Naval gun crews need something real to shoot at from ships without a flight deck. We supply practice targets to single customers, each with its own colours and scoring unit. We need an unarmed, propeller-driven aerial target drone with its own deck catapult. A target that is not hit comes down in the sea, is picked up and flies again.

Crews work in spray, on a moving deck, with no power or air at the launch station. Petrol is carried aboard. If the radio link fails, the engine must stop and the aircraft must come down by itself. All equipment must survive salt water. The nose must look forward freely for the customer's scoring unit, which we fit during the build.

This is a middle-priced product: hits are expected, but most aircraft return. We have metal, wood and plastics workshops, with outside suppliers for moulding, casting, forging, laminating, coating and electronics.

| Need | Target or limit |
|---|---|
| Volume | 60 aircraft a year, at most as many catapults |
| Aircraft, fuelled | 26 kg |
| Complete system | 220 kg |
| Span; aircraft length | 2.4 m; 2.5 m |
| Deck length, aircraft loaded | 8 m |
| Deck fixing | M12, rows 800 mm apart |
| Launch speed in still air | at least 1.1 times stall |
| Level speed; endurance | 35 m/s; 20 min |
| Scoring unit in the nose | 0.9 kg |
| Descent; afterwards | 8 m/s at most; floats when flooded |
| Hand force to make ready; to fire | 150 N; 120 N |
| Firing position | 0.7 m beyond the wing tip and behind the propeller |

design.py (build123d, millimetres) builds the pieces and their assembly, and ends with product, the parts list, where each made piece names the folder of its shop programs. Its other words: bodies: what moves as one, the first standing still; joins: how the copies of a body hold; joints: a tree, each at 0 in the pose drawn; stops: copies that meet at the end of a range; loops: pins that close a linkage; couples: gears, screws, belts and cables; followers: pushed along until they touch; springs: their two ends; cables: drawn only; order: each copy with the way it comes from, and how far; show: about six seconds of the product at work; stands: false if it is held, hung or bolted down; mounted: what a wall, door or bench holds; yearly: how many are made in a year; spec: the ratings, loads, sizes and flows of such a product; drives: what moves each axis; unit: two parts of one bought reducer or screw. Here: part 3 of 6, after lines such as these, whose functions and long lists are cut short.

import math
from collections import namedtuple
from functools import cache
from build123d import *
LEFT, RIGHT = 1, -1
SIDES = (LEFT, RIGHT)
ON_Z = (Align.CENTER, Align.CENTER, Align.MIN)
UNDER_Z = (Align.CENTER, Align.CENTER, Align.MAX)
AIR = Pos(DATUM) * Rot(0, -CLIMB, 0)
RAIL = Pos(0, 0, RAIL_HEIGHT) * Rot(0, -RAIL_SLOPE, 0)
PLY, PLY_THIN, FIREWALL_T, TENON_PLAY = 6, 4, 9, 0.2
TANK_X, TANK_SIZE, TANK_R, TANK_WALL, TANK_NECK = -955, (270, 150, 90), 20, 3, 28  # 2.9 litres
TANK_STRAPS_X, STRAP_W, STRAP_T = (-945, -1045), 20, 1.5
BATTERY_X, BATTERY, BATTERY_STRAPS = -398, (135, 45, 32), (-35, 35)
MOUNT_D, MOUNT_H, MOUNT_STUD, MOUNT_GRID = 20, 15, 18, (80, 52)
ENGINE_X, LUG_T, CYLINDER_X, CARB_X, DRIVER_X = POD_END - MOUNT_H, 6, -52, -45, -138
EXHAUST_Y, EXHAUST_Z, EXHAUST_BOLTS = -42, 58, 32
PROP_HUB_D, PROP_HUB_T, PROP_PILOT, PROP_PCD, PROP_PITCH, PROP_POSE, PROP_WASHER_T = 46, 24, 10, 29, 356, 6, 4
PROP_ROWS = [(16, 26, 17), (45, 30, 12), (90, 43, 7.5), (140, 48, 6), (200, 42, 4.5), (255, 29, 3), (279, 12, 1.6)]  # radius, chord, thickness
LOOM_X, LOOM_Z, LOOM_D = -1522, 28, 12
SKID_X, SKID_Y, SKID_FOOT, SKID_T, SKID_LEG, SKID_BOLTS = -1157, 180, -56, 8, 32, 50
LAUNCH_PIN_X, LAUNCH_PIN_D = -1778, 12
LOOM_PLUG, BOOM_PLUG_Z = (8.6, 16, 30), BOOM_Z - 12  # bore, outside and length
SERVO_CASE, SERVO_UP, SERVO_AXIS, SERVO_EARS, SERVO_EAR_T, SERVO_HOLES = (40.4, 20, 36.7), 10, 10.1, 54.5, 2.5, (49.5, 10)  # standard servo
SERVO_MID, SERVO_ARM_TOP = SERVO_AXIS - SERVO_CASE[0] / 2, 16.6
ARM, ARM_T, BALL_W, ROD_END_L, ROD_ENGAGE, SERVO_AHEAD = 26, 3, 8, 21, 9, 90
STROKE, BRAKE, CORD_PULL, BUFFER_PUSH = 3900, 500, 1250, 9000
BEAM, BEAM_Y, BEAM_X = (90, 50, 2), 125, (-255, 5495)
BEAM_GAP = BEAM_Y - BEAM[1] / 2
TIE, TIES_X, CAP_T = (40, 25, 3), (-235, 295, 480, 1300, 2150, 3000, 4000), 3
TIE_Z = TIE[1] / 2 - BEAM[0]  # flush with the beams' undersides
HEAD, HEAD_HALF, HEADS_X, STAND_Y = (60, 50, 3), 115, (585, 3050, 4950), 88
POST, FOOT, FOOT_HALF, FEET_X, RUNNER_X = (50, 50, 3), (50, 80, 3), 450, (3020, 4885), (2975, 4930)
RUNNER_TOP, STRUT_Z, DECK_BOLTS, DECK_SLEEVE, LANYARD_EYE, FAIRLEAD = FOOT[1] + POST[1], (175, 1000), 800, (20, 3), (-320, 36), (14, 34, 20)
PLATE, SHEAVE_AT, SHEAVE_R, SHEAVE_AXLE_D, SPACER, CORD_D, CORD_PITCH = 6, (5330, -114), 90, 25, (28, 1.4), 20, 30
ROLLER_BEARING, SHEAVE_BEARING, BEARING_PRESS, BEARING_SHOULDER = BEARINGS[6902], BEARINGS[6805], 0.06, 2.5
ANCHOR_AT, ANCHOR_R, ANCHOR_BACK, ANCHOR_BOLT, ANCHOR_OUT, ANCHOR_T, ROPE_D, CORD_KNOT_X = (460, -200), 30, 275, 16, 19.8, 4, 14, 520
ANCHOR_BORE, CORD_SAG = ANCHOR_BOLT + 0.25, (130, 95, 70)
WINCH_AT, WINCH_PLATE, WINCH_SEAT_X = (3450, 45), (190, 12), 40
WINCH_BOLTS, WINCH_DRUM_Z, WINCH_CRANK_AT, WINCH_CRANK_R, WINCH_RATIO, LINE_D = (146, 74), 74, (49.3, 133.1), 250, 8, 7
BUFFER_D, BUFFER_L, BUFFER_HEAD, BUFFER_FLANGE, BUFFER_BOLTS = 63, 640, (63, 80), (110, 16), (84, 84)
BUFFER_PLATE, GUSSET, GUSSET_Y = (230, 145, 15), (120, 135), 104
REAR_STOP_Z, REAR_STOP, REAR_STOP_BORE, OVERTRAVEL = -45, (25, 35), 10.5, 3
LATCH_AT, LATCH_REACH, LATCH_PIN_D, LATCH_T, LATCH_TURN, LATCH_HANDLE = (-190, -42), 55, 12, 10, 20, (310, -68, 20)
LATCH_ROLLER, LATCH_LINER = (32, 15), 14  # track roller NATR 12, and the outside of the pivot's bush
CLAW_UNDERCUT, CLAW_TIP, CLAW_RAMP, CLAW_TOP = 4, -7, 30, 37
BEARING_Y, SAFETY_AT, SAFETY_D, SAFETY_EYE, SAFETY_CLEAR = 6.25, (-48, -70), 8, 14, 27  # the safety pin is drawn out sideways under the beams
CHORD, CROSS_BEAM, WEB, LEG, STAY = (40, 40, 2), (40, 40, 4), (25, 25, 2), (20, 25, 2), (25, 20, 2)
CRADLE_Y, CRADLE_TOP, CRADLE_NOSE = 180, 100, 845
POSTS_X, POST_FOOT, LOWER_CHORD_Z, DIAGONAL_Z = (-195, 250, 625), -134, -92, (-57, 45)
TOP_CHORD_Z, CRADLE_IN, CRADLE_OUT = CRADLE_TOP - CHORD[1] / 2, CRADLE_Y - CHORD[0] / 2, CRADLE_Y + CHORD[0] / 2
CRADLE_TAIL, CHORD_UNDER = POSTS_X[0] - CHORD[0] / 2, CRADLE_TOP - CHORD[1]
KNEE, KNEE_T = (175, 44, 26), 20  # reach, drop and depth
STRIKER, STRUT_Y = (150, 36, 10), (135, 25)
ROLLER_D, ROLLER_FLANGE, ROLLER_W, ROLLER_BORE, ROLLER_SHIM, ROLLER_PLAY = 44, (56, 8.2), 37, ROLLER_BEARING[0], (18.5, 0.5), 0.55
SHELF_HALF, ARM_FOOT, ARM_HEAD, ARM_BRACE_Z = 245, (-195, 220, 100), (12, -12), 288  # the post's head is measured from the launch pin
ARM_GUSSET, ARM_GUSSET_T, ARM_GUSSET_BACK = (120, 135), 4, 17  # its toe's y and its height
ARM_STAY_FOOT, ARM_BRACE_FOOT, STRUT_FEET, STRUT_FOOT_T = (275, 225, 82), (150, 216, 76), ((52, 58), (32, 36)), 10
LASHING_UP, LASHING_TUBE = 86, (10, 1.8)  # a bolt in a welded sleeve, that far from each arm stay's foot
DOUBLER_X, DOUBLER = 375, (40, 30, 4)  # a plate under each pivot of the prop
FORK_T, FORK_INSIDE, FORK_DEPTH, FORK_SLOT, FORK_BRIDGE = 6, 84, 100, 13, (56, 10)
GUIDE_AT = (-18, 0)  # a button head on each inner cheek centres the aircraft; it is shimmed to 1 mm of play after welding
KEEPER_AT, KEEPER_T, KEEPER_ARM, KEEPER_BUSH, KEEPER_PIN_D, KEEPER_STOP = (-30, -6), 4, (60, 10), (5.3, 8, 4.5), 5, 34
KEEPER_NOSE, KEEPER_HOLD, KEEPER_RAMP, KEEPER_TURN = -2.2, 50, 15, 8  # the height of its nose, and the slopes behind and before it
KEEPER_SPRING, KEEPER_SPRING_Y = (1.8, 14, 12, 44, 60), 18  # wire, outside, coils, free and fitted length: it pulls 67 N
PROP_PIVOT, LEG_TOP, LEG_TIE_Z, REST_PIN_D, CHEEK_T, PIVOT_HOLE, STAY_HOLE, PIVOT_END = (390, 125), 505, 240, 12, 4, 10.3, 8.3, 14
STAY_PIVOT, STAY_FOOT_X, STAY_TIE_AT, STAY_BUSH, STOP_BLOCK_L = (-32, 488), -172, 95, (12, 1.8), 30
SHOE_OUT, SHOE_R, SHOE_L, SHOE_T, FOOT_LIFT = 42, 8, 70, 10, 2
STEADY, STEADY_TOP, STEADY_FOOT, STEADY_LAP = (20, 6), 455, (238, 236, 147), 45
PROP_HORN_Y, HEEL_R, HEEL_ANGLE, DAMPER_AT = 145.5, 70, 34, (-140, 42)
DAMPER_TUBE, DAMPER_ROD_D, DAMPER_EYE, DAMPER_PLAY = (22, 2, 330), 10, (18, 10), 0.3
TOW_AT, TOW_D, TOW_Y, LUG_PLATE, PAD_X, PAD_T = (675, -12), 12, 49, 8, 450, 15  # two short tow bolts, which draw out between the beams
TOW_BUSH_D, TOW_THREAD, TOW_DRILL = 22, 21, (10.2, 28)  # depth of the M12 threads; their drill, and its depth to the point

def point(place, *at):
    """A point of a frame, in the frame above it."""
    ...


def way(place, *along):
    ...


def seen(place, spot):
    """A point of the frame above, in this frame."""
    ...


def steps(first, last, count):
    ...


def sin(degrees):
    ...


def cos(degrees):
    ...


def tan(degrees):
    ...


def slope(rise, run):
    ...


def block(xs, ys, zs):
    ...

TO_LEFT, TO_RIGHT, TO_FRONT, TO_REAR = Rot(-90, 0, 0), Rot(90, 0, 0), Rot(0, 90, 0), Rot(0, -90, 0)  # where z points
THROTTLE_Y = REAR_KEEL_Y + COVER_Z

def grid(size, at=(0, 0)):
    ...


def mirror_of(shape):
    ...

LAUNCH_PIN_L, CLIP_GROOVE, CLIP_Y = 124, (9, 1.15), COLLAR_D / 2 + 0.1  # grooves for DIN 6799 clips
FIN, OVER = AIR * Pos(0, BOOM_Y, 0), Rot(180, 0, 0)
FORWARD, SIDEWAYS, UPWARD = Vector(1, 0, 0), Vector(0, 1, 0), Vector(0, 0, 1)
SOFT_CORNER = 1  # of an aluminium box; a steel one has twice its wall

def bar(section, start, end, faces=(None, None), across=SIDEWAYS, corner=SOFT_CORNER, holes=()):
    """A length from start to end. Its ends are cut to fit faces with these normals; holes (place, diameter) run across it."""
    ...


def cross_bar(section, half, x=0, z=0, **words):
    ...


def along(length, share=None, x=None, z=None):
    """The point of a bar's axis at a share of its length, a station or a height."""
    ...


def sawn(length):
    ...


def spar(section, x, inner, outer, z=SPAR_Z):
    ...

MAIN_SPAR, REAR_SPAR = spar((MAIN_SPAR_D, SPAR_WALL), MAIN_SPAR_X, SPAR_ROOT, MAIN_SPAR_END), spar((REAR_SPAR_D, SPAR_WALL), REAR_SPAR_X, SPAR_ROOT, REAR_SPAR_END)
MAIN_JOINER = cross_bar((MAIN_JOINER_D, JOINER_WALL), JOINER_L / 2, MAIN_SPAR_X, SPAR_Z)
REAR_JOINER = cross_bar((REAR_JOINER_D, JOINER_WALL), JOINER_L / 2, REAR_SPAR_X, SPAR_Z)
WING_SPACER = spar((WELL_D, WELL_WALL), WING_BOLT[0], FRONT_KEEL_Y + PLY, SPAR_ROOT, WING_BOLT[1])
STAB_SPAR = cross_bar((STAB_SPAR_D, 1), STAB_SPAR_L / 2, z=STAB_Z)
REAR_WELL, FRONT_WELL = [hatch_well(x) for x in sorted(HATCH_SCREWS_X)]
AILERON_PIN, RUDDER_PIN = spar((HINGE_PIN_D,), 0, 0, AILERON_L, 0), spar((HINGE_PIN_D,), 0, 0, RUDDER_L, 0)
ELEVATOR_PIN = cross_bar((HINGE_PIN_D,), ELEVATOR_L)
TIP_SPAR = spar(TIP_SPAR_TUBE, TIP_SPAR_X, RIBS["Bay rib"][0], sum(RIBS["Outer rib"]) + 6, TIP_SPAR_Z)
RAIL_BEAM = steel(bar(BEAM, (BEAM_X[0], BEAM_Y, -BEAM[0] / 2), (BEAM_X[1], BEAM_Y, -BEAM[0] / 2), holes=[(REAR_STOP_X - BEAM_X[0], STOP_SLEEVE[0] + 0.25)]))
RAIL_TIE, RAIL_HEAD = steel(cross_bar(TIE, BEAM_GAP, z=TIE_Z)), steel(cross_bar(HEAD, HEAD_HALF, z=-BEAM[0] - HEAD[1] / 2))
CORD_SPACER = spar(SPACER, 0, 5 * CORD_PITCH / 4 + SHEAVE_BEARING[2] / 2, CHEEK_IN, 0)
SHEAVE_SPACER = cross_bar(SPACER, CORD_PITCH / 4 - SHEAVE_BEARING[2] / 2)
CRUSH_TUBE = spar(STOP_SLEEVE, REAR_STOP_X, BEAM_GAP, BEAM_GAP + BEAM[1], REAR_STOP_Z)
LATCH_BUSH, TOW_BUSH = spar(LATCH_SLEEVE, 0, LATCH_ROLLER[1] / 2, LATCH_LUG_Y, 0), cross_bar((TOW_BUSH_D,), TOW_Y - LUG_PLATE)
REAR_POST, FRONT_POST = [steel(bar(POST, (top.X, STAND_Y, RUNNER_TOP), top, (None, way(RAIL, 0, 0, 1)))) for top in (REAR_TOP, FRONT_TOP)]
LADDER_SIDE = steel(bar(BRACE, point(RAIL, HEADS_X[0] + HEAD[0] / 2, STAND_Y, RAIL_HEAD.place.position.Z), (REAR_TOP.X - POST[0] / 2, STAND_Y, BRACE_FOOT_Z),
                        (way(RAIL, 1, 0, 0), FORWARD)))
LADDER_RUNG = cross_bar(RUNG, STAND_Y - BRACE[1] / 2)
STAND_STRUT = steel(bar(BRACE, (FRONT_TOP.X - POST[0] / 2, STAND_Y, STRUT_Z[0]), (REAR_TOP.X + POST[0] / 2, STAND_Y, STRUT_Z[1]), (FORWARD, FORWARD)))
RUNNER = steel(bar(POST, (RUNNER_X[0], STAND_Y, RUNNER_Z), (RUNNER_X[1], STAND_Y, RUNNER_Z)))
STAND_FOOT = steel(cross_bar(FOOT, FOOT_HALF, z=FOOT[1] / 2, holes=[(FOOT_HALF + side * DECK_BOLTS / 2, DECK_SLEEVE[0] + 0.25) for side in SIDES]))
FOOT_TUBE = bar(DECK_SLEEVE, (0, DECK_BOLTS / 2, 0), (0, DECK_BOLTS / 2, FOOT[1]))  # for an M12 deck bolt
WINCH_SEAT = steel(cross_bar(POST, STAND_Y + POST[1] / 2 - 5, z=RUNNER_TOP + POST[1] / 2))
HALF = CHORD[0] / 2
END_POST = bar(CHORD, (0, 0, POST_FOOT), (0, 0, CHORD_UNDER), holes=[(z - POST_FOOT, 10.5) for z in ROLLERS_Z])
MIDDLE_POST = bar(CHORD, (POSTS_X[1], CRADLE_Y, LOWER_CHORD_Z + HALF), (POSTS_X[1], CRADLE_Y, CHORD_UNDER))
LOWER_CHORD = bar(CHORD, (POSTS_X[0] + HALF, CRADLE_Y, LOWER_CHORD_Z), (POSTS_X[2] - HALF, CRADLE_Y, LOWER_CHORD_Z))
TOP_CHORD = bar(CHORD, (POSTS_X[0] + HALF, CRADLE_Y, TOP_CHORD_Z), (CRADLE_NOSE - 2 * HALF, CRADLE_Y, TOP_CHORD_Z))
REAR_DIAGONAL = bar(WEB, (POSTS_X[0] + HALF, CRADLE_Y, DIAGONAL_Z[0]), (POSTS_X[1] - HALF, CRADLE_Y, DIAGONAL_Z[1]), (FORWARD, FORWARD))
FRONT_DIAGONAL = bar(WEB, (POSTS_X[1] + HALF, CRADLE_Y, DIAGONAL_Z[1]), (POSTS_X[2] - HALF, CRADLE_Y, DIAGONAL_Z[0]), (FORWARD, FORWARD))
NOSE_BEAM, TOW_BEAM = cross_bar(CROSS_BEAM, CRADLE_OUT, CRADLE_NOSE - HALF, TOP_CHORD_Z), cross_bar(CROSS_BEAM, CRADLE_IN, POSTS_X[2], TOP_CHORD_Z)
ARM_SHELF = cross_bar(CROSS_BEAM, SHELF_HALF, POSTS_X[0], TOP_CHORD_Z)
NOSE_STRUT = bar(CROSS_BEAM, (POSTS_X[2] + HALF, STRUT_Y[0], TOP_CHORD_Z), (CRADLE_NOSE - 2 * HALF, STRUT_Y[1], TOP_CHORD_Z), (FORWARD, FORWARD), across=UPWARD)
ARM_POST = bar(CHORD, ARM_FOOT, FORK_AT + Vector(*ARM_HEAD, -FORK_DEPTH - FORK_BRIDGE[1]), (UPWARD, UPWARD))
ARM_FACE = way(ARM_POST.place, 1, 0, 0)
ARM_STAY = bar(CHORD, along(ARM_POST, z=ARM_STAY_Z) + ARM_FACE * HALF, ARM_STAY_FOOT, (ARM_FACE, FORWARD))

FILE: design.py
ARM_STAY = ARM_STAY._replace(holes=[(ARM_STAY.length - LASHING_UP, LASHING_TUBE[0] + 0.2)])
LASHING_SLEEVE = bar(LASHING_TUBE, (0, 0, -CHORD[1]), (0, 0, 0))
ARM_BRACE = bar(WEB, along(ARM_POST, z=ARM_BRACE_Z) + ARM_FACE * HALF, ARM_BRACE_FOOT, (ARM_FACE, FORWARD))

# The front prop stands square to the skids; its own weight and their friction keep it on its stop.
# When the cradle is arrested it falls flat on the pads, out of the propeller's way. Two dampers take 290 J of its 325, and the pads the rest.
REST_AT = seen(RAIL, point(AIR, SKID_X, 0, SKID_FOOT - REST_PIN_D / 2)) - Vector(PROP_PIVOT[0], 0, PROP_PIVOT[1])
PROP_LEAN, REST_Z = slope(REST_AT.X, REST_AT.Z), REST_AT.length
PROP, PROP_FOLD = RAIL * Pos(PROP_PIVOT[0], 0, PROP_PIVOT[1]) * Rot(0, PROP_LEAN, 0), round(90 - PROP_LEAN, 2)
LEG_OUT = CRADLE_Y + LEG[1] / 2
PROP_LEG = bar(LEG, (0, CRADLE_Y, -PIVOT_END), (0, CRADLE_Y, LEG_TOP), holes=[(PIVOT_END, PIVOT_HOLE)])
PROP_TIE = cross_bar(LEG, CRADLE_Y - LEG[1] / 2, z=LEG_TIE_Z)
REST_PIN = spar((REST_PIN_D,), 0, CRADLE_Y - LEG[1] / 2 - CHEEK_T, LEG_OUT + CHEEK_T, REST_Z)
STAY_TOP = seen(RAIL, point(PROP, STAY_PIVOT[0], 0, STAY_PIVOT[1]))
STAY_LEAN = slope(STAY_TOP.X - STAY_FOOT_X, STAY_TOP.Z - CRADLE_TOP - 0.7 * WEB[0])
FOOT_CORNER = (WEB[0] / 2 - SOFT_CORNER) * (sin(STAY_LEAN) + cos(STAY_LEAN)) + SOFT_CORNER  # an edge of the foot bar meets the stop
STAY_RUN = STAY_TOP - Vector(STAY_FOOT_X, 0, CRADLE_TOP + FOOT_CORNER + FOOT_LIFT)
STAYS = RAIL * Pos(STAY_TOP) * Rot(0, slope(STAY_RUN.X, STAY_RUN.Z), 0)
PROP_STAY = bar(STAY, (0, CRADLE_Y, PIVOT_END), (0, CRADLE_Y, WEB[0] / 2 - STAY_RUN.length), holes=[(PIVOT_END, STAY_BUSH[0])])
STAY_EYE = spar(STAY_BUSH, 0, LEG_OUT - LEG[1] + 0.2, LEG_OUT - 0.2, 0)
STAY_TIE = cross_bar(STAY, CRADLE_Y - STAY[1] / 2, z=STAY_TIE_AT - STAY_RUN.length)
FOOT_BAR = cross_bar(WEB, CRADLE_OUT - 6, z=-STAY_RUN.length)
STOP_BLOCK = spar(WEB, STAY_FOOT_X - FOOT_CORNER - WEB[0] / 2 - 0.02, CRADLE_Y - STOP_BLOCK_L / 2, CRADLE_Y + STOP_BLOCK_L / 2, CRADLE_TOP + WEB[1] / 2)
HEEL_AT, DAMPER_Y = (HEEL_R * cos(HEEL_ANGLE), -HEEL_R * sin(HEEL_ANGLE)), PROP_HORN_Y - 1.6 - (DAMPER_EYE[1] + DAMPER_PLAY) / 2
HEEL, DAMPER_FOOT = PROP * Pos(HEEL_AT[0], 0, HEEL_AT[1]), RAIL * Pos(DAMPER_AT[0], 0, DAMPER_AT[1])
DAMPER_RUN = seen(DAMPER_FOOT, HEEL.position)
DAMPERS = [DAMPER_FOOT * Pos(0, side * DAMPER_Y, 0) * Rot(0, slope(DAMPER_RUN.X, DAMPER_RUN.Z), 0) for side in SIDES]


def make_main_spar():
    return sawn(MAIN_SPAR)


def make_rear_spar():
    return sawn(REAR_SPAR)


def make_main_joiner():
    return sawn(MAIN_JOINER)


def make_rear_joiner():
    return sawn(REAR_JOINER)


def make_wing_spacer():
    return sawn(WING_SPACER)


def make_stab_spar():
    return sawn(STAB_SPAR)


def make_front_well():
    return sawn(FRONT_WELL)


def make_rear_well():
    return sawn(REAR_WELL)


def make_aileron_pin():
    return sawn(AILERON_PIN)


def make_rudder_pin():
    return sawn(RUDDER_PIN)


def make_elevator_pin():
    return sawn(ELEVATOR_PIN)


def make_tip_spar():
    return sawn(TIP_SPAR)


def make_rail_beam():
    return sawn(RAIL_BEAM)


def make_rail_tie():
    return sawn(RAIL_TIE)


def make_rail_head():
    return sawn(RAIL_HEAD)


def make_cord_spacer():
    return sawn(CORD_SPACER)


def make_sheave_spacer():
    return sawn(SHEAVE_SPACER)


def make_crush_tube():
    return sawn(CRUSH_TUBE)


def make_latch_bush():
    return sawn(LATCH_BUSH)


def make_tow_bush():
    """It carries the cords' eyes, and is tapped at both ends."""
    drill, depth = TOW_DRILL[0] / 2, TOW_DRILL[1]
    with BuildPart() as bush:
        add(sawn(TOW_BUSH))
        with BuildSketch(Plane.XZ):
            Polygon((0, 0), (TOW_D / 2, 0), (TOW_D / 2, TOW_THREAD), (drill, TOW_THREAD), (drill, depth - drill * tan(31)), (0, depth), align=None)
            mirror(about=Plane.XZ.offset(-TOW_BUSH.length / 2))
        revolve(axis=Axis.Z, mode=Mode.SUBTRACT)
    return bush.part


def make_lashing_sleeve():
    return sawn(LASHING_SLEEVE)


def make_stay_tie():
    return sawn(STAY_TIE)


def make_stay_eye():
    return sawn(STAY_EYE)


def make_rear_post():
    return sawn(REAR_POST)


def make_front_post():
    return sawn(FRONT_POST)


def make_foot_tube():
    return sawn(FOOT_TUBE)


def make_winch_seat():
    return sawn(WINCH_SEAT)


def make_ladder_side():
    return sawn(LADDER_SIDE)


def make_ladder_rung():
    return sawn(LADDER_RUNG)


def make_stand_strut():
    return sawn(STAND_STRUT)


def make_runner():
    return sawn(RUNNER)


def make_stand_foot():
    return sawn(STAND_FOOT)


def make_middle_post():
    return sawn(MIDDLE_POST)


def make_lower_chord():
    return sawn(LOWER_CHORD)


def make_top_chord():
    return sawn(TOP_CHORD)


def make_rear_diagonal():
    return sawn(REAR_DIAGONAL)


def make_front_diagonal():
    return sawn(FRONT_DIAGONAL)


def make_nose_beam():
    return sawn(NOSE_BEAM)


def make_tow_beam():
    return sawn(TOW_BEAM)


def make_nose_strut():
    return sawn(NOSE_STRUT)


def make_arm_shelf():
    return sawn(ARM_SHELF)


def make_prop_leg():
    return sawn(PROP_LEG)


def make_prop_tie():
    return sawn(PROP_TIE)


def make_rest_pin():
    return sawn(REST_PIN)


def make_prop_stay():
    return sawn(PROP_STAY)


def make_foot_bar():
    return sawn(FOOT_BAR)


def make_stop_block():
    return sawn(STOP_BLOCK)


def make_arm_post_left():
    return sawn(ARM_POST)


def make_arm_post_right():
    return mirror_of(sawn(ARM_POST))


def make_arm_stay_left():
    return sawn(ARM_STAY)


def make_arm_stay_right():
    return mirror_of(sawn(ARM_STAY))


def make_arm_brace_left():
    return sawn(ARM_BRACE)


def make_arm_brace_right():
    return mirror_of(sawn(ARM_BRACE))


def make_end_post():
    """A roller's axle passes the inner wall, and its shoulder is drawn against the outer one."""
    with BuildPart() as post:
        add(sawn(END_POST))
        with Locations(*[Pos(0, 0, z) * TO_RIGHT for z, _ in END_POST.holes]):
            Cylinder(ROLLER_BORE / 2, CHORD[1], align=ON_Z, mode=Mode.SUBTRACT)
    return post.part


# ================================================================ plates of the launcher, each in its side view
def turned_by(x, y, degrees):
    return x * cos(degrees) - y * sin(degrees), x * sin(degrees) + y * cos(degrees)


def lug(base, eyes, thickness):
    """A plate drawn tight round a straight base, given by its corners, and eyes: place, radius, hole."""
    with BuildPart() as plate:
        with BuildSketch():
            for at, radius, _ in eyes:
                with Locations(at):
                    Circle(radius)
            rim = [Vector(corner) for corner in base]
            rim += [tangent_point(base[-1], *eyes[0][:2], LEFT)]
            for (a, ra, _), (b, rb, _) in zip(eyes, eyes[1:]):
                lean = slope(b[1] - a[1], b[0] - a[0]) - math.degrees(math.acos((ra - rb) / math.dist(a, b)))
                rim += [Vector(at) + Vector(*turned_by(radius, 0, lean)) for at, radius in ((a, ra), (b, rb))]
            Polygon(*rim, tangent_point(base[0], *eyes[-1][:2], RIGHT), align=None)
            for at, _, hole in eyes:
                if hole:
                    with Locations(at):
                        Circle(hole / 2, mode=Mode.SUBTRACT)
        extrude(amount=thickness)
    return plate.part


def tangent_point(corner, centre, radius, side):
    toward = slope(corner[1] - centre[1], corner[0] - centre[0]) + side * math.degrees(math.acos(radius / math.dist(corner, centre)))
    return Vector(centre) + Vector(*turned_by(radius, 0, toward))


def make_sheave_cheek():
    top = -20 - SHEAVE_AT[1]
    return lug([(80, top), (-110, top)], [((0, 0), 34, SHEAVE_AXLE_D + 0.3)], PLATE)


def make_anchor_cheek():
    top, back = TIE_Z - TIE[1] / 2 - ANCHOR_AT[1], ANCHOR_BACK - ANCHOR_AT[0]
    return lug([(40, top), (back, top), (back, 15)], [((0, 0), 26, ANCHOR_BOLT + 0.3)], ANCHOR_T)


TIE_FACE, TIE_TOP = TIES_X[0] + TIE[0] / 2 - LATCH_AT[0], TIE_Z + TIE[1] / 2 - LATCH_AT[1]  # the rear tie, from the latch's pivot


def make_latch_bearing():
    back, under = TIE_FACE - 35, TIE_TOP - TIE[1] - 0.3
    base = [(back, TIE_TOP + 12), (back, TIE_TOP), (TIE_FACE, TIE_TOP), (TIE_FACE, under), (back, under)]
    return lug(base, [(SAFETY_AT, SAFETY_EYE, SAFETY_D + 0.4), ((0, 0), 18, LATCH_PIN_D + 0.3)], PLATE)


def make_latch_lever():
    """Its claw is undercut, so the cords draw it down over the cradle's roller. It rolls off with 19 N m: 68 N at the handle."""
    (length, angle, wide), (spur_x, spur), roller = LATCH_HANDLE, SAFETY_AT, LATCH_ROLLER[0] / 2
    throat, tail = roller + 0.5, turned_by(TIE_FACE - 15, TIE_TOP, -LATCH_TURN)
    claw = lambda z: (LATCH_REACH + (roller + 0.15 + z * sin(CLAW_UNDERCUT)) / cos(CLAW_UNDERCUT), z)
    tip = claw(CLAW_TIP)[0] + 4
    nose = tip + (throat - CLAW_TIP) / tan(CLAW_RAMP)  # the returning roller lifts the claw by this ramp
    with BuildPart() as lever:
        with BuildSketch():
            Polygon((tail[0] - 2, 16), tail, (-12, -14), (TIE_FACE, TIE_TOP - 6), (TIE_FACE, TIE_TOP - 19), (TIE_FACE + 6, spur + SAFETY_EYE),
                    (spur_x, spur + SAFETY_EYE), (spur_x, spur - SAFETY_EYE), (26, spur), (24, -12), (LATCH_REACH - roller - 3, throat), claw(throat),
                    claw(CLAW_TIP), (tip, CLAW_TIP), (nose, throat), (nose - 2, throat + 7), (tip + 4, CLAW_TOP), (LATCH_REACH - roller - 6, CLAW_TOP), (0, 22),
                    align=None)  # tail and heel are its stops
            with Locations(Rot(0, 0, angle) * Pos(length / 2, 0)):
                SlotCenterToCenter(length, wide)
            with Locations(SAFETY_AT):
                Circle(SAFETY_EYE)
            Circle(LATCH_LINER / 2 + 0.05, mode=Mode.SUBTRACT)
            with Locations(SAFETY_AT):
                Circle(SAFETY_D / 2 + 0.3, mode=Mode.SUBTRACT)
            with Locations(turned_by(length - 30, 0, angle)):
                Circle(3.75, mode=Mode.SUBTRACT)  # lanyard
        extrude(amount=LATCH_T)
    return lever.part


def hanging_lug(beam_x, eye, radius, hole):
    """It is welded to the front and the underside of one of the cradle's cross beams, and leaves room to draw the rollers' axles."""
    back, top = beam_x + HALF - eye[0], CRADLE_TOP - 2 - eye[1]
    under, heel = CHORD_UNDER - eye[1], back - CHORD[0] + 2
    return lug([(back + 22, top), (back, top), (back, under), (heel, under), (heel, under - 12), (back - 4, under - 24)], [((0, 0), radius, hole)], LUG_PLATE)


def make_latch_lug():
    return hanging_lug(POSTS_X[0], (LATCH_AT[0] + LATCH_REACH, LATCH_AT[1]), 16, LATCH_PIN_D + 0.3)


def make_tow_lug():
    return hanging_lug(POSTS_X[2], TOW_AT, 18, TOW_D + 0.5)


def make_pivot_lug():
    foot = CRADLE_TOP - PROP_PIVOT[1]
    return lug([(-24, foot), (40, foot)], [((0, 0), 16, PIVOT_HOLE)], PLATE)


def make_prop_cheek():
    return lug([(-LEG[0] / 2, LEG_TOP - 42), (LEG[0] / 2, LEG_TOP - 42)], [((0, REST_Z), 14, REST_PIN_D + 0.2), (STAY_PIVOT, 12, STAY_HOLE)], CHEEK_T)


def make_prop_horn():
    """It turns on the prop's pivot, and leads a damper's force into the tie."""
    tie = LEG_TIE_Z - LEG[1] / 2
    return lug([(LEG[0] / 2, tie), (-LEG[0] / 2, tie)], [((0, 0), 17, PIVOT_HOLE), (HEEL_AT, 13, STAY_HOLE)], PLATE)


def make_damper_lug():
    face = POSTS_X[0] + HALF - DAMPER_AT[0]
    return lug([(face + 12, CRADLE_TOP - 2 - DAMPER_AT[1]), (face, CRADLE_TOP - 2 - DAMPER_AT[1]), (face, CHORD_UNDER - DAMPER_AT[1])], [((0, 0), 14, STAY_HOLE)], PLATE)


def make_stay_shoe():
    """The stay slides on it, and it lifts the stay over the heel of the fallen leg."""
    lean = slope(STAY_RUN.X, STAY_RUN.Z)
    toe = (SHOE_OUT, (SHOE_OUT * sin(lean) + SHOE_R - FOOT_CORNER - FOOT_LIFT + 0.02) / cos(lean))
    return lug([(STAY[0] / 2, SHOE_L), (STAY[0] / 2, WEB[0] / 2 + 4)], [(toe, SHOE_R, 0)], SHOE_T)


def make_lanyard_eye():
    return lug([(-20, 0), (20, 0)], [((0, LANYARD_EYE[1]), FAIRLEAD[1] / 2 + 9, FAIRLEAD[1] + 0.3)], PLATE)


def make_nose_knee():
    reach, drop, depth = KNEE
    with BuildPart() as knee:
        with BuildSketch():
            Polygon((0, -drop), (reach - 20, -4), (reach - 20, 0), (reach - 20 - depth * reach / drop, 0), (0, depth - drop), align=None)
        extrude(amount=KNEE_T)
    return knee.part


def flat_plate(wide, high, thickness, holes=(), hole=0):
    with BuildPart() as plate:
        with BuildSketch():
            Rectangle(wide, high)
            if holes:
                with Locations(*holes):
                    Circle(hole / 2, mode=Mode.SUBTRACT)
        extrude(amount=thickness)
    return plate.part


def make_stay_foot():
    return flat_plate(*STRUT_FEET[0], STRUT_FOOT_T)


def make_brace_foot():
    return flat_plate(*STRUT_FEET[1], STRUT_FOOT_T)


def make_striker_plate():
    return flat_plate(*STRIKER)

def make_pivot_doubler():
    return flat_plate(*DOUBLER)


def make_fork_bridge():
    return flat_plate(FORK_BRIDGE[0], FORK_INSIDE + 2 * FORK_T, FORK_BRIDGE[1])


ARM_GUSSETS = RAIL * Plane((ARM_FOOT[0], 0, ARM_FOOT[2]), x_dir=SIDEWAYS, z_dir=ARM_FACE).location * Pos(0, 0, -ARM_GUSSET_BACK)


def make_arm_gusset():
    """It stands on the shelf, astride the stop block, against the inner face of an arm post."""
    (toe, high), foot, splay = ARM_GUSSET, ARM_GUSSET_BACK * ARM_FACE.Z / ARM_FACE.X, math.degrees(math.asin(way(ARM_POST.place, 0, 0, 1).Y))
    post, clear = lambda up: (ARM_FOOT[1] - HALF / cos(splay) + up * tan(splay), up), foot + WEB[1]
    with BuildPart() as gusset:
        with BuildSketch():
            Polygon((toe, foot), (CRADLE_IN, foot), (CRADLE_IN, clear), post(clear), post(high), (post(high)[0] - 5, high), (toe, foot + 6), align=None)
        extrude(amount=ARM_GUSSET_T)
    return gusset.part


def end_cap(section):
    """It is welded flush into the end of a steel box, and keeps the sea out."""
    deep, wide, wall = section
    with BuildPart() as cap:
        with BuildSketch():
            RectangleRounded(deep - 2 * wall - 0.2, wide - 2 * wall - 0.2, wall)
        extrude(amount=CAP_T)
    return cap.part


def make_beam_cap():
    return end_cap(BEAM)


def make_head_cap():
    return end_cap(HEAD)


def make_foot_cap():
    return end_cap(FOOT)


def make_runner_cap():
    return end_cap(POST)


def make_side_pad():
    return flat_plate(CRADLE_NOSE - CHORD[0] - PAD_X, CHORD[1], PAD_T)


def make_nose_pad():
    return flat_plate(CHORD[0], 2 * CRADLE_OUT, PAD_T)


def make_buffer_plate():
    centre = (0, TOP_CHORD_Z - BUFFER_PLATE[1] / 2)
    with BuildPart() as plate:
        add(flat_plate(*BUFFER_PLATE, grid(BUFFER_BOLTS, centre), 11.5))
        with Locations(centre):
            Hole(BUFFER_D / 2 + 0.5)
    return plate.part


def make_buffer_gusset():
    with BuildPart() as gusset:
        with BuildSketch():
            Polygon((0, 0), (GUSSET[0], 0), (GUSSET[0], 12), (12, GUSSET[1]), (0, GUSSET[1]), align=None)
        extrude(amount=PLATE)
    return gusset.part


WINCH_HOLES = grid(WINCH_BOLTS, (0, WINCH_AT[1]))


def make_winch_plate():
    return flat_plate(WINCH_PLATE[0], 2 * STAND_Y + POST[1] - 10, WINCH_PLATE[1], WINCH_HOLES, 10)  # tapped M10


KEEPER_TAIL = (KEEPER_AT[0], KEEPER_AT[1] - KEEPER_ARM[0])
KEEPER_REST = (KEEPER_AT[0] + (KEEPER_ARM[1] + KEEPER_PIN_D) / 2, KEEPER_AT[1] - KEEPER_STOP)
KEEPER_ANCHOR = (KEEPER_TAIL[0] + KEEPER_SPRING[4] + KEEPER_PIN_D, KEEPER_TAIL[1])


def make_launch_fork():
    """One cheek of a fork. Its slot opens up the rail, so it pushes the launch pin and lets it go."""
    slot, (rear, front) = FORK_SLOT / 2, (ARM_HEAD[0] + end * FORK_BRIDGE[0] / 2 for end in (-1, 1))
    with BuildPart() as fork:
        with BuildSketch():
            Polygon((rear, -FORK_DEPTH), (front, -FORK_DEPTH), (front + 5, -80), (front + 5, -55), (28, -slot - 4), (16, -slot), (0, -slot), (0, slot), (7, slot),
                    (12, slot + 3), (12, 20), (-28, 20), (-40, 6), (-40, -30), align=None)
            with Locations((slot - LAUNCH_PIN_D / 2 - 0.02, 0)):
                Circle(slot, mode=Mode.SUBTRACT)
            for at, hole in ((KEEPER_AT, KEEPER_BUSH[0]), (GUIDE_AT, STAY_HOLE)):
                with Locations(at):
                    Circle(hole / 2, mode=Mode.SUBTRACT)
            with Locations(KEEPER_REST, KEEPER_ANCHOR):
                Circle(KEEPER_PIN_D / 2, mode=Mode.SUBTRACT)
        extrude(amount=FORK_T)
    return fork.part


def make_keeper():
    """A sprung pawl before the launch pin.

    The two hold 260 N by their shape alone and 500 N dry, against 150 N of thrust less weight; the aircraft's momentum frees it.
    It seats over their ramps with 190 to 280 N, and a thumb on the tail lets it out again.
    """
    pin, (x, z), half = LAUNCH_PIN_D / 2, KEEPER_AT, KEEPER_ARM[1] / 2
    hold = lambda up: ((pin + 0.1 + up * cos(KEEPER_HOLD)) / sin(KEEPER_HOLD), up)
    under, toe = -pin - 1.5, (hold(KEEPER_NOSE)[0] + 26, KEEPER_NOSE - 26 * tan(KEEPER_RAMP))
    with BuildPart() as keeper:
        with BuildSketch():
            Polygon((x - half, z), (x - half, KEEPER_TAIL[1]), (x + half, KEEPER_TAIL[1]), (x + half, under - 19), (x + half + 6, under - 13), (toe[0], toe[1] - 5), toe,
                    hold(KEEPER_NOSE), hold(under), (x + 18, under), (x + 4, z + 7), align=None)
            for at, radius, hole in ((KEEPER_AT, 9, KEEPER_BUSH[1] + 0.25), (KEEPER_TAIL, 7, KEEPER_PIN_D)):
                with Locations(at):
                    Circle(radius)
                    Circle(hole / 2, mode=Mode.SUBTRACT)
        extrude(amount=KEEPER_T)
    return keeper.part


def make_keeper_spring():
    wire, outside, _, _, fitted = KEEPER_SPRING
    return make_ring(outside - 2 * wire, outside, fitted)


STEADY_START = point(PROP, 0, LEG_OUT, STEADY_TOP - STEADY_LAP / 2)
STEADY_RUN = point(RAIL, *STEADY_FOOT) - STEADY_START
STEADY_PLACE = Plane(STEADY_START, x_dir=(STEADY_RUN.X, 0, STEADY_RUN.Z), z_dir=SIDEWAYS).location
STEADY_REACH = math.hypot(STEADY_RUN.X, STEADY_RUN.Z) - STEADY_LAP / 2
STEADY_BEND, STEADY_L = round(slope(STEADY_RUN.Y, STEADY_REACH)), round(math.hypot(STEADY_RUN.Y, STEADY_REACH))


def make_steady_strip():
    wide, thickness = STEADY
    with BuildPart() as strip:
        with BuildSketch(Plane.XZ):
            with BuildLine():
                lap = Line((-STEADY_LAP / 2, thickness / 2), (STEADY_LAP / 2, thickness / 2))
                bend = JernArc(lap @ 1, lap % 1, 1.5 * thickness, STEADY_BEND)
                PolarLine(bend @ 1, STEADY_L, STEADY_BEND)
            trace(line_width=thickness)
        extrude(amount=wide / 2, both=True)
    return strip.part


# ================================================================ turned pieces of the launcher
def bearing_seats(bearing, faces, depth):
    """A press seat in each face, and a shoulder between them that touches the outer rings only."""
    Hole(bearing[1] / 2 - BEARING_SHOULDER)
    with Locations(Pos(0, 0, faces[0]) * OVER, Pos(0, 0, faces[1])):
        Cylinder((bearing[1] - BEARING_PRESS) / 2, depth, align=UNDER_Z, mode=Mode.SUBTRACT)
        Cone(bearing[1] / 2 - 0.5, bearing[1] / 2 + 0.5, 1, align=UNDER_Z, mode=Mode.SUBTRACT)


def make_roller():
    with BuildPart() as roller:
        with BuildSketch(Plane.XZ):
            tread, (flange, thick) = ROLLER_D / 2, ROLLER_FLANGE
            Polygon((0, 0), (flange / 2, 0), (flange / 2, thick - 1.5), (tread, thick), (tread, ROLLER_W - 1), (tread - 1, ROLLER_W), (0, ROLLER_W), align=None)
        revolve(axis=Axis.Z)
        bearing_seats(ROLLER_BEARING, (0, ROLLER_W), ROLLER_BEARING[2])
    return roller.part


Axle = namedtuple("Axle", "head head_t d length thread thread_l collar")
ROLLER_AXLE = Axle(20, 4, ROLLER_BORE - 0.02, ROLLER_W + 2 * ROLLER_PLAY + CHORD[1] - CHORD[2], 10, 19, ROLLER_SHIM)
SHEAVE_AXLE = Axle(32, 10, SHEAVE_AXLE_D - 0.02, 2 * BEAM_GAP - 2, 20, 35, None)  # its nut clamps the inner rings between the cheeks


def axle(size):
    with BuildPart() as pin:
        with BuildSketch():
            RegularPolygon(size.head / 2, 6, major_radius=False)
        extrude(amount=-size.head_t)
        Cylinder(size.d / 2, size.length, align=ON_Z)
        Cylinder(size.thread / 2, size.length + size.thread_l, align=ON_Z)
        chamfer(pin.edges().filter_by(GeomType.CIRCLE).sort_by(Axis.Z)[-1], 1)
        if size.collar:
            Cylinder(size.collar[0] / 2, size.collar[1], align=ON_Z)
    return pin.part


def make_roller_axle():
    return axle(ROLLER_AXLE)


def make_sheave_axle():
    return axle(SHEAVE_AXLE)


SHEAVE_W, ROPE_SHEAVE_W = CORD_PITCH - 1, 2 * (ANCHOR_OUT - ANCHOR_T - 0.3)
SHEAVE_SEAT = SHEAVE_W / 2 - CORD_PITCH / 4 + SHEAVE_BEARING[2] / 2


def sheave(radius, cord, bore, wide):
    """The cord's middle runs at the radius, in a round groove."""
    with BuildPart() as wheel:
        with BuildSketch(Plane.XZ):
            with Locations((bore / 2, 0)):
                Rectangle(radius + cord / 4 - bore / 2, wide, align=(Align.MIN, Align.CENTER))
            with Locations((radius + 20.5, 0)):
                SlotCenterToCenter(40, cord + 1, mode=Mode.SUBTRACT)
        revolve(axis=Axis.Z)
    return wheel.part


def make_cord_sheave():
    with BuildPart() as wheel:
        add(sheave(SHEAVE_R, CORD_D, SHEAVE_AXLE_D, SHEAVE_W))
        bearing_seats(SHEAVE_BEARING, (-SHEAVE_W / 2, SHEAVE_W / 2), SHEAVE_SEAT)
    return wheel.part


def make_rope_sheave():
    return sheave(ANCHOR_R, ROPE_D, ANCHOR_BORE, ROPE_SHEAVE_W)


def make_rear_stop():
    with BuildPart() as stop:
        Cylinder(REAR_STOP[0] / 2, REAR_STOP[1], align=ON_Z)
        chamfer(stop.edges().filter_by(GeomType.CIRCLE).sort_by(Axis.Z)[-1], 1)
        Hole(REAR_STOP_BORE / 2)
    return stop.part


# ================================================================ bought fasteners
# thread: across flats, bolt head, nut's hexagon, whole lock nut
HEXAGON = {3: (5.5, 2, 2.4, 4), 5: (8, 3.5, 4.7, 6.2), 6: (10, 4, 5.2, 7), 8: (13, 5.3, 6.8, 9.2), 10: (16, 6.4, 8.4, 11.4), 12: (18, 7.5, 10.8, 14.4),
           20: (30, 12.5, 18, 24)}
CAP_HEAD, BUTTON_HEAD = {3: 5.5, 4: 7, 5: 8.5}, {5: 9.5, 8: 14}
WASHER = {5: (5.3, 10, 1), 6: (6.4, 12, 1.6), 8: (8.4, 16, 1.6), 10: (10.5, 20, 2), 12: (13, 24, 2.5), 20: (21, 37, 3)}


def hexagon(across_flats, height, z=0.0):
    with BuildPart() as prism:
        with BuildSketch(Plane.XY.offset(z)):
            RegularPolygon(across_flats / 2, 6, major_radius=False)
        extrude(amount=height)
    return prism.part


def make_hex_bolt(d, length):
    with BuildPart() as bolt:
        add(hexagon(*HEXAGON[d][:2]))
        Cylinder(d / 2, length, align=UNDER_Z)
    return bolt.part


def make_cap_screw(d, length):
    with BuildPart() as screw:
        Cylinder(CAP_HEAD[d] / 2, d, align=ON_Z)
        add(hexagon(0.8 * d, d, 0.45 * d), mode=Mode.SUBTRACT)
        Cylinder(d / 2, length, align=UNDER_Z)
    return screw.part


def make_button_screw(d, length):
    with BuildPart() as screw:
        Cylinder(BUTTON_HEAD[d] / 2, 0.55 * d, align=ON_Z)
        fillet(screw.edges().sort_by(Axis.Z)[-1], 0.45 * d)
        add(hexagon(0.6 * d, d, 0.2 * d), mode=Mode.SUBTRACT)
        Cylinder(d / 2, length, align=UNDER_Z)
    return screw.part


Shoulder = namedtuple("Shoulder", "length thread pitch thread_l neck neck_l head head_t key socket")
SHOULDER = {10: Shoulder(55, 8, 1.25, 13, 6.25, 2.8, 16, 7, 5, 4.2), 12: Shoulder(25, 10, 1.5, 16, 7.91, 3, 18, 8, 6, 4.9), 16: Shoulder(40, 12, 1.75, 18, 9.57, 4, 24, 10, 8, 6.6)}


def make_shoulder_screw(d):
    """ISO 7379; the end of its shoulder lies on z = 0."""
    size, relief = SHOULDER[d], 2
    with BuildPart() as screw:
        with Locations((0, 0, size.length)):
            Cylinder(size.head / 2, size.head_t, align=ON_Z)
            chamfer(screw.edges().group_by(Axis.Z)[-1], 0.04 * size.head)
            Cylinder(0.47 * d, relief, align=UNDER_Z)
        add(hexagon(size.key, size.socket, size.length + size.head_t - size.socket), mode=Mode.SUBTRACT)
        Cylinder(d / 2, size.length - relief, align=ON_Z)
        chamfer(screw.edges().group_by(Axis.Z)[0], 0.03 * d)
        Cylinder(size.neck / 2, size.neck_l, align=UNDER_Z)
        with Locations((0, 0, -size.neck_l)):
            Cylinder(size.thread / 2, size.thread_l - size.neck_l, align=UNDER_Z)
        chamfer(screw.edges().group_by(Axis.Z)[0], 0.6 * size.pitch)
    return screw.part


def make_safety_pin():
    with BuildPart() as pin:
        Cylinder(SAFETY_D / 2, 33.5, align=UNDER_Z)
        chamfer(pin.edges().sort_by(Axis.Z)[0], 1.2)
        Cylinder(6, 2.5, align=ON_Z)
        Box(SAFETY_D, 4, 11.5, align=ON_Z)
        with Locations(Pos(0, 0, 20) * TO_FRONT):
            Torus(11.6, 0.9)
    return pin.part


def make_pan_screw(d, length):
    with BuildPart() as screw:
        Cylinder(2.75, 2.4, align=ON_Z)
        fillet(screw.edges().sort_by(Axis.Z)[-1], 1)
        with Locations(Pos(0, 0, 2.4), Pos(0, 0, 2.4) * Rot(0, 0, 90)):
            Box(2.8, 0.7, 2.4, mode=Mode.SUBTRACT)
        Cylinder(d / 2, length, align=UNDER_Z)
    return screw.part


def make_lock_nut(d):
    across_flats, _, height, whole = HEXAGON[d]
    with BuildPart() as nut:
        add(hexagon(across_flats, height))
        Cylinder(0.45 * across_flats, whole, align=ON_Z)
        Hole(d / 2)
    return nut.part


def make_thin_nut(d):
    with BuildPart() as nut:
        add(hexagon(HEXAGON[d][0], d / 2))
        Hole(d / 2)
    return nut.part


def make_ring(bore, outside, thickness):
    with BuildPart() as ring:
        Cylinder(outside / 2, thickness, align=ON_Z)
        Hole(bore / 2)
    return ring.part


def make_rod(d, length):
    with BuildPart() as rod:
        Cylinder(d / 2, length, align=UNDER_Z)
    return rod.part


BLIND_NUT = {4: (15, 1.1, 5.3, 8), 6: (19, 1.3, 7.7, 9)}  # flange, its thickness, barrel, height


def make_blind_nut(d):
    flange, thickness, barrel, height = BLIND_NUT[d]
    with BuildPart() as nut:
        Cylinder(flange / 2, thickness, align=ON_Z)
        Cylinder(barrel / 2, height - thickness, align=UNDER_Z)
        Hole(d / 2)
    return nut.part


def make_dowel(d, length):
    with BuildPart() as dowel:
        Cylinder(d / 2, length, align=ON_Z)
        chamfer(dowel.edges().filter_by(GeomType.CIRCLE), d / 10)
    return dowel.part


def make_e_clip():
    with BuildPart() as clip:
        with BuildSketch():
            Circle(9.25)
            Circle(CLIP_GROOVE[0] / 2, mode=Mode.SUBTRACT)
            Rectangle(20, 7.6, align=(Align.MIN, Align.CENTER), mode=Mode.SUBTRACT)
        extrude(amount=1.1)
    return clip.part


def make_spring_pin(length):
    """DIN 1469: a grooved pin with a neck for a spring's hook."""
    with BuildPart() as pin:
        add(make_dowel(KEEPER_PIN_D, length))
        with Locations((0, 0, length - 4)):
            Torus(KEEPER_PIN_D / 2 + 0.2, 1, mode=Mode.SUBTRACT)
    return pin.part


def make_inner_ring(bearing):
    bore, _, wide, land = bearing
    return make_ring(bore, land, wide)


def make_outer_ring(bearing):
    _, outside, wide, land = bearing
    with BuildPart() as ring:
        add(make_ring(land + 0.5, outside, wide))
        chamfer(ring.edges().filter_by(GeomType.CIRCLE).group_by(SortBy.RADIUS)[-1], 0.3)
    return ring.part


# ================================================================ bought units
SERVO_LEAD = (SERVO_AXIS, 0, -22.7)


def make_servo_case():
    with BuildPart() as case:
        with BuildSketch(Plane.XY.offset(SERVO_UP)):
            with Locations((SERVO_MID, 0)):
                RectangleRounded(*SERVO_CASE[:2], 1)
        extrude(amount=-SERVO_CASE[2])
        with BuildSketch():
            with Locations((SERVO_MID, 0)):
                RectangleRounded(SERVO_EARS, SERVO_CASE[1], 1.6)
                with GridLocations(*SERVO_HOLES, 2, 2):
                    Circle(1.6, mode=Mode.SUBTRACT)  # with its eyelets in
        extrude(amount=SERVO_EAR_T)
        with Locations((0, 0, SERVO_UP)):
            Cylinder(6.5, 1.6, align=ON_Z)
        with Locations((0, 0, SERVO_UP + 1.6)):
            Hole(3, 6)
    return case.part


def make_servo_output():
    """The splined shaft with its single arm."""
    with BuildPart() as output:
        with BuildSketch(Plane.XY.offset(SERVO_ARM_TOP)):
            Circle(5.5)
            with Locations((ARM / 2, 0)):
                SlotCenterToCenter(ARM, 8)
            with Locations((ARM, 0)):
                Circle(1.5, mode=Mode.SUBTRACT)
        extrude(amount=-ARM_T)
        with Locations((0, 0, SERVO_UP - 4.3)):
            Cylinder(2.95, SERVO_ARM_TOP - SERVO_UP + 4, align=ON_Z)
    return output.part


def make_rod_end():
    with BuildPart() as body:
        Cylinder(6, 4.5, rotation=(90, 0, 0))
        add(hexagon(7, 3, -ROD_END_L))
        with Locations((0, 0, -ROD_END_L)):
            Cylinder(3.25, ROD_END_L - 5, align=ON_Z)
            Cylinder(1.5, 10, align=ON_Z, mode=Mode.SUBTRACT)
        Sphere(4, mode=Mode.SUBTRACT)
    return body.part


def make_rod_end_ball():
    with BuildPart() as ball:
        Sphere(3.97)
        Cylinder(2.4, BALL_W, rotation=(90, 0, 0))  # stand-offs
        Cylinder(1.5, BALL_W, rotation=(90, 0, 0), mode=Mode.SUBTRACT)
    return ball.part


CRANKCASE, CYLINDER_TOP, PLUG_TOP, CARB_Z, SPINDLE_D = (30, -85), 116, 150, (-52, -22), 5
EXHAUST_HOLES = [(CYLINDER_X + end * EXHAUST_BOLTS / 2, EXHAUST_Z) for end in (-1, 1)]
PROP_HOLES = [turned_by(PROP_PCD / 2, 0, 45 + 90 * k) for k in range(4)]


def make_engine():
    radius, end = CRANKCASE
    with BuildPart() as engine:
        with BuildSketch(Plane.YZ):
            Circle(radius - 2)
            for y, z in grid(MOUNT_GRID):
                with Locations(Pos(y / 2, z / 2) * Rot(0, 0, slope(z, y))):
                    SlotCenterToCenter(math.hypot(y, z), MOUNT_D - 2)
                with Locations((y, z)):
                    Circle(3.3, mode=Mode.SUBTRACT)
        extrude(amount=-LUG_T)
        with BuildSketch():
            Polygon((0, 0), (0, radius), (end, radius), (end - 10, 19), (DRIVER_X + 15, 17), (DRIVER_X + 15, 6), (end, 6), (end, 0), align=None)
        revolve(axis=Axis.X)
        with Locations((CYLINDER_X, 0, 0)):
            Cylinder(26, CYLINDER_TOP, align=ON_Z)
            Cylinder(8, PLUG_TOP, align=ON_Z)  # spark plug in its cap
        with Locations(*[(CYLINDER_X, 0, z) for z in steps(48, CYLINDER_TOP - 2, 11)]):
            Cylinder(39, 2, align=ON_Z)  # cooling fins
        add(block((CYLINDER_X - 23, CYLINDER_X + 23), (EXHAUST_Y, 0), (EXHAUST_Z - 11, EXHAUST_Z + 11)))
        with Locations(*[Pos(x, EXHAUST_Y, z) * TO_LEFT for x, z in EXHAUST_HOLES]):
            Cylinder(2.5, 14, align=ON_Z, mode=Mode.SUBTRACT)
        add(block((CARB_X - 17, CARB_X + 17), (0, THROTTLE_Y + 12), CARB_Z))  # pumped carburettor
        with Locations(Pos(CARB_X, THROTTLE_Y + 12, sum(CARB_Z) / 2) * TO_LEFT):
            Cylinder(13, 14, align=ON_Z)
            Cylinder(9, 14, align=ON_Z, mode=Mode.SUBTRACT)
        with Locations((CARB_X, THROTTLE_Y, CARB_Z[1])):
            Hole(SPINDLE_D / 2 + 0.03, 26)
    return engine.part


def make_crankshaft():
    """What shows of it: the journal, the propeller driver and its pilot."""
    with BuildPart() as crank:
        with BuildSketch():
            nose = DRIVER_X - PROP_HUB_T - PROP_WASHER_T
            Polygon((CRANKCASE[1] - 0.1, 0), (CRANKCASE[1] - 0.1, 5.97), (DRIVER_X + 14.8, 5.97), (DRIVER_X + 14.8, 22), (DRIVER_X, 22), (DRIVER_X, PROP_PILOT / 2),
                    (nose, PROP_PILOT / 2), (nose, 0), align=None)
        revolve(axis=Axis.X)
        with Locations(*[Pos(DRIVER_X, y, z) * TO_FRONT for y, z in PROP_HOLES]):
            Cylinder(2.5, 13.5, align=ON_Z, mode=Mode.SUBTRACT)
    return crank.part


def make_throttle_lever():
    with BuildPart() as lever:
        with BuildSketch(Plane.XZ.offset(-BALL_W / 2)):
            with Locations((0, ARM / 2)):
                SlotCenterToCenter(ARM, 9, rotation=90)
            with Locations((0, ARM)):
                Circle(1.5, mode=Mode.SUBTRACT)
        extrude(amount=-ARM_T)
        with Locations(Pos(0, BALL_W / 2, 0) * TO_LEFT):
            Cylinder(SPINDLE_D / 2, 25.9 - CARB_Z[1] - BALL_W / 2, align=ON_Z)
    return lever.part


SILENCER_W = 32


def make_silencer():
    with BuildPart() as silencer:
        with BuildSketch(Plane.XZ.offset(-EXHAUST_Y)):
            with Locations((CYLINDER_X - 8, EXHAUST_Z - 4)):
                RectangleRounded(72, 46, 10)
            with Locations(*EXHAUST_HOLES):
                Circle(2.75, mode=Mode.SUBTRACT)
        extrude(amount=SILENCER_W)
        with Locations(Pos(CYLINDER_X - 40, EXHAUST_Y - SILENCER_W / 2, EXHAUST_Z - 10) * TO_REAR):
            Cylinder(10, 26, align=ON_Z)
            Cylinder(9, 26, align=ON_Z, mode=Mode.SUBTRACT)
    return silencer.part


def make_propeller():
    with BuildPart() as blade:
        for radius, chord, thickness in PROP_ROWS:
            with BuildSketch(Plane.XZ.offset(-radius)):
                Ellipse(chord / 2, thickness / 2, rotation=90 + min(slope(PROP_PITCH, 2 * math.pi * radius), 32))
        loft()
    with BuildPart() as propeller:
        add([blade.part, blade.part.rotate(Axis.X, 180)])
        Cylinder(PROP_HUB_D / 2, PROP_HUB_T, rotation=(0, 90, 0))
        Cylinder(PROP_PILOT / 2 + 0.05, PROP_HUB_T, rotation=(0, 90, 0), mode=Mode.SUBTRACT)
        with Locations(*[Pos(0, y, z) * TO_FRONT for y, z in PROP_HOLES]):
            Cylinder(2.6, PROP_HUB_T, mode=Mode.SUBTRACT)
    return propeller.part


MOUNT_PLATE = 2


def make_stud_plate(d, thickness, thread, stud):
    """The steel end of a rubber mount."""
    with BuildPart() as plate:
        Cylinder(d / 2 - 0.3, thickness, align=ON_Z)
        Cylinder(thread / 2, stud, align=UNDER_Z)
    return plate.part


def make_rubber_body(d, height):
    with BuildPart() as rubber:
        Cylinder(d / 2, height, align=ON_Z)
    return rubber.part


BUFFER_ROD, BUFFER_PISTON, BUFFER_GLAND = 25, (45, 30), 20


def make_buffer_cylinder():
    flange, thickness = BUFFER_FLANGE
    with BuildPart() as cylinder:
        add(flat_plate(flange, flange, thickness, grid(BUFFER_BOLTS), 11))
        Cylinder(BUFFER_D / 2, BUFFER_L, align=UNDER_Z)
        with Locations((0, 0, -BUFFER_GLAND)):
            Cylinder(BUFFER_PISTON[0] / 2 + 0.05, BRAKE + BUFFER_PISTON[1] + 2, align=UNDER_Z, mode=Mode.SUBTRACT)
            Cylinder(BUFFER_ROD / 2 + 0.05, 2 * BUFFER_GLAND + thickness, align=ON_Z, mode=Mode.SUBTRACT)
    return cylinder.part


def make_buffer_rod():
    neck = BUFFER_FLANGE[1] + BRAKE
    with BuildPart() as rod:
        with Locations((0, 0, -BUFFER_GLAND)):
            Cylinder(BUFFER_PISTON[0] / 2, BUFFER_PISTON[1], align=UNDER_Z)
            Cylinder(BUFFER_ROD / 2, BUFFER_GLAND + neck, align=ON_Z)
        with Locations((0, 0, neck)):
            Cylinder(BUFFER_HEAD[0] / 2, BUFFER_HEAD[1], align=ON_Z)
        fillet(rod.edges().sort_by(Axis.Z)[-1], 4)
    return rod.part


def damper_eye():
    Cylinder(DAMPER_EYE[0] / 2, DAMPER_EYE[1], rotation=(90, 0, 0))
    Cylinder(4.05, DAMPER_EYE[1], rotation=(90, 0, 0), mode=Mode.SUBTRACT)


def make_damper_tube():
    d, wall, length = DAMPER_TUBE
    with BuildPart() as tube:
        Cylinder(DAMPER_ROD_D / 2 - 0.5, length, align=ON_Z)
        with Locations((0, 0, length)):
            Cylinder(d / 2, length - 2 * d, align=UNDER_Z)
            Hole(DAMPER_ROD_D / 2 + 0.03, d)
        with Locations((0, 0, length - 15)):
            Cylinder(d / 2 - wall, length - 3 * d, align=UNDER_Z, mode=Mode.SUBTRACT)
        damper_eye()
    return tube.part


def make_damper_rod():
    """Its eye is at the origin; as drawn, its piston is 10 mm from the gland."""
    d, wall, length = DAMPER_TUBE
    piston = length - 25 - DAMPER_RUN.length
    with BuildPart() as rod:
        Cylinder(DAMPER_ROD_D / 2 - 0.5, DAMPER_EYE[0], align=UNDER_Z)
        with Locations((0, 0, piston)):
            Cylinder(DAMPER_ROD_D / 2, -piston - DAMPER_EYE[0], align=ON_Z)
            Cylinder(d / 2 - wall - 0.03, 15, align=UNDER_Z)
        damper_eye()
    return rod.part


ROLLER_RACE = (18, 23, 0.5)  # raceway, side washers and their thickness


def make_latch_race():
    (race, washer, thick), wide = ROLLER_RACE, LATCH_ROLLER[1]
    with BuildPart() as ring:
        Cylinder(race / 2, wide)
        with Locations((0, 0, (wide - thick) / 2), (0, 0, (thick - wide) / 2)):
            Cylinder(washer / 2, thick)
        Hole(LATCH_PIN_D / 2)
    return ring.part


def make_latch_roller():
    with BuildPart() as ring:
        Cylinder(LATCH_ROLLER[0] / 2, LATCH_ROLLER[1] - 2 * ROLLER_RACE[2] - 0.1)
        chamfer(ring.edges().filter_by(GeomType.CIRCLE), 0.6)
        Hole(ROLLER_RACE[0] / 2 + 0.02)
    return ring.part


def make_loom_plug():
    """A plug in its socket; the leads are drawn as running through it."""
    bore, outside, length = LOOM_PLUG
    with BuildPart() as plug_body:
        Cylinder(outside / 2, length, align=ON_Z)
        Cylinder(LOOM_D / 2 - 0.1, PLY, align=UNDER_Z)
        Hole(bore / 2)
    return plug_body.part


def make_case(size, radius=2):
    """A battery, a module or a pack, standing on z = 0."""
    with BuildPart() as case:
        Box(*size, align=ON_Z)
        fillet(case.edges(), radius)
    return case.part


def make_battery_strap():
    with BuildPart() as strap:
        with BuildSketch(Plane.YZ):
            with Locations((0, (BATTERY[2] - PLY) / 2)):
                Rectangle(2 * (BATTERY[1] + STRAP_T) + 0.1, BATTERY[2] + PLY + 2 * STRAP_T)
                Rectangle(2 * BATTERY[1] + 0.1, BATTERY[2] + PLY, mode=Mode.SUBTRACT)
        extrude(amount=STRAP_W / 2, both=True)
    return strap.part


def make_tank_strap():
    half, high = TANK_SIZE[1] / 2, TANK_SIZE[2] / 2
    with BuildPart() as strap:
        with BuildSketch(Plane.YZ):
            for grow, mode in ((STRAP_T, Mode.ADD), (0, Mode.SUBTRACT)):
                with Locations((0, -PLY / 2)):
                    RectangleRounded(2 * (half + grow), 2 * (high + grow) + PLY, TANK_R + grow - 3, mode=mode)
        extrude(amount=STRAP_W / 2, both=True)
    return strap.part
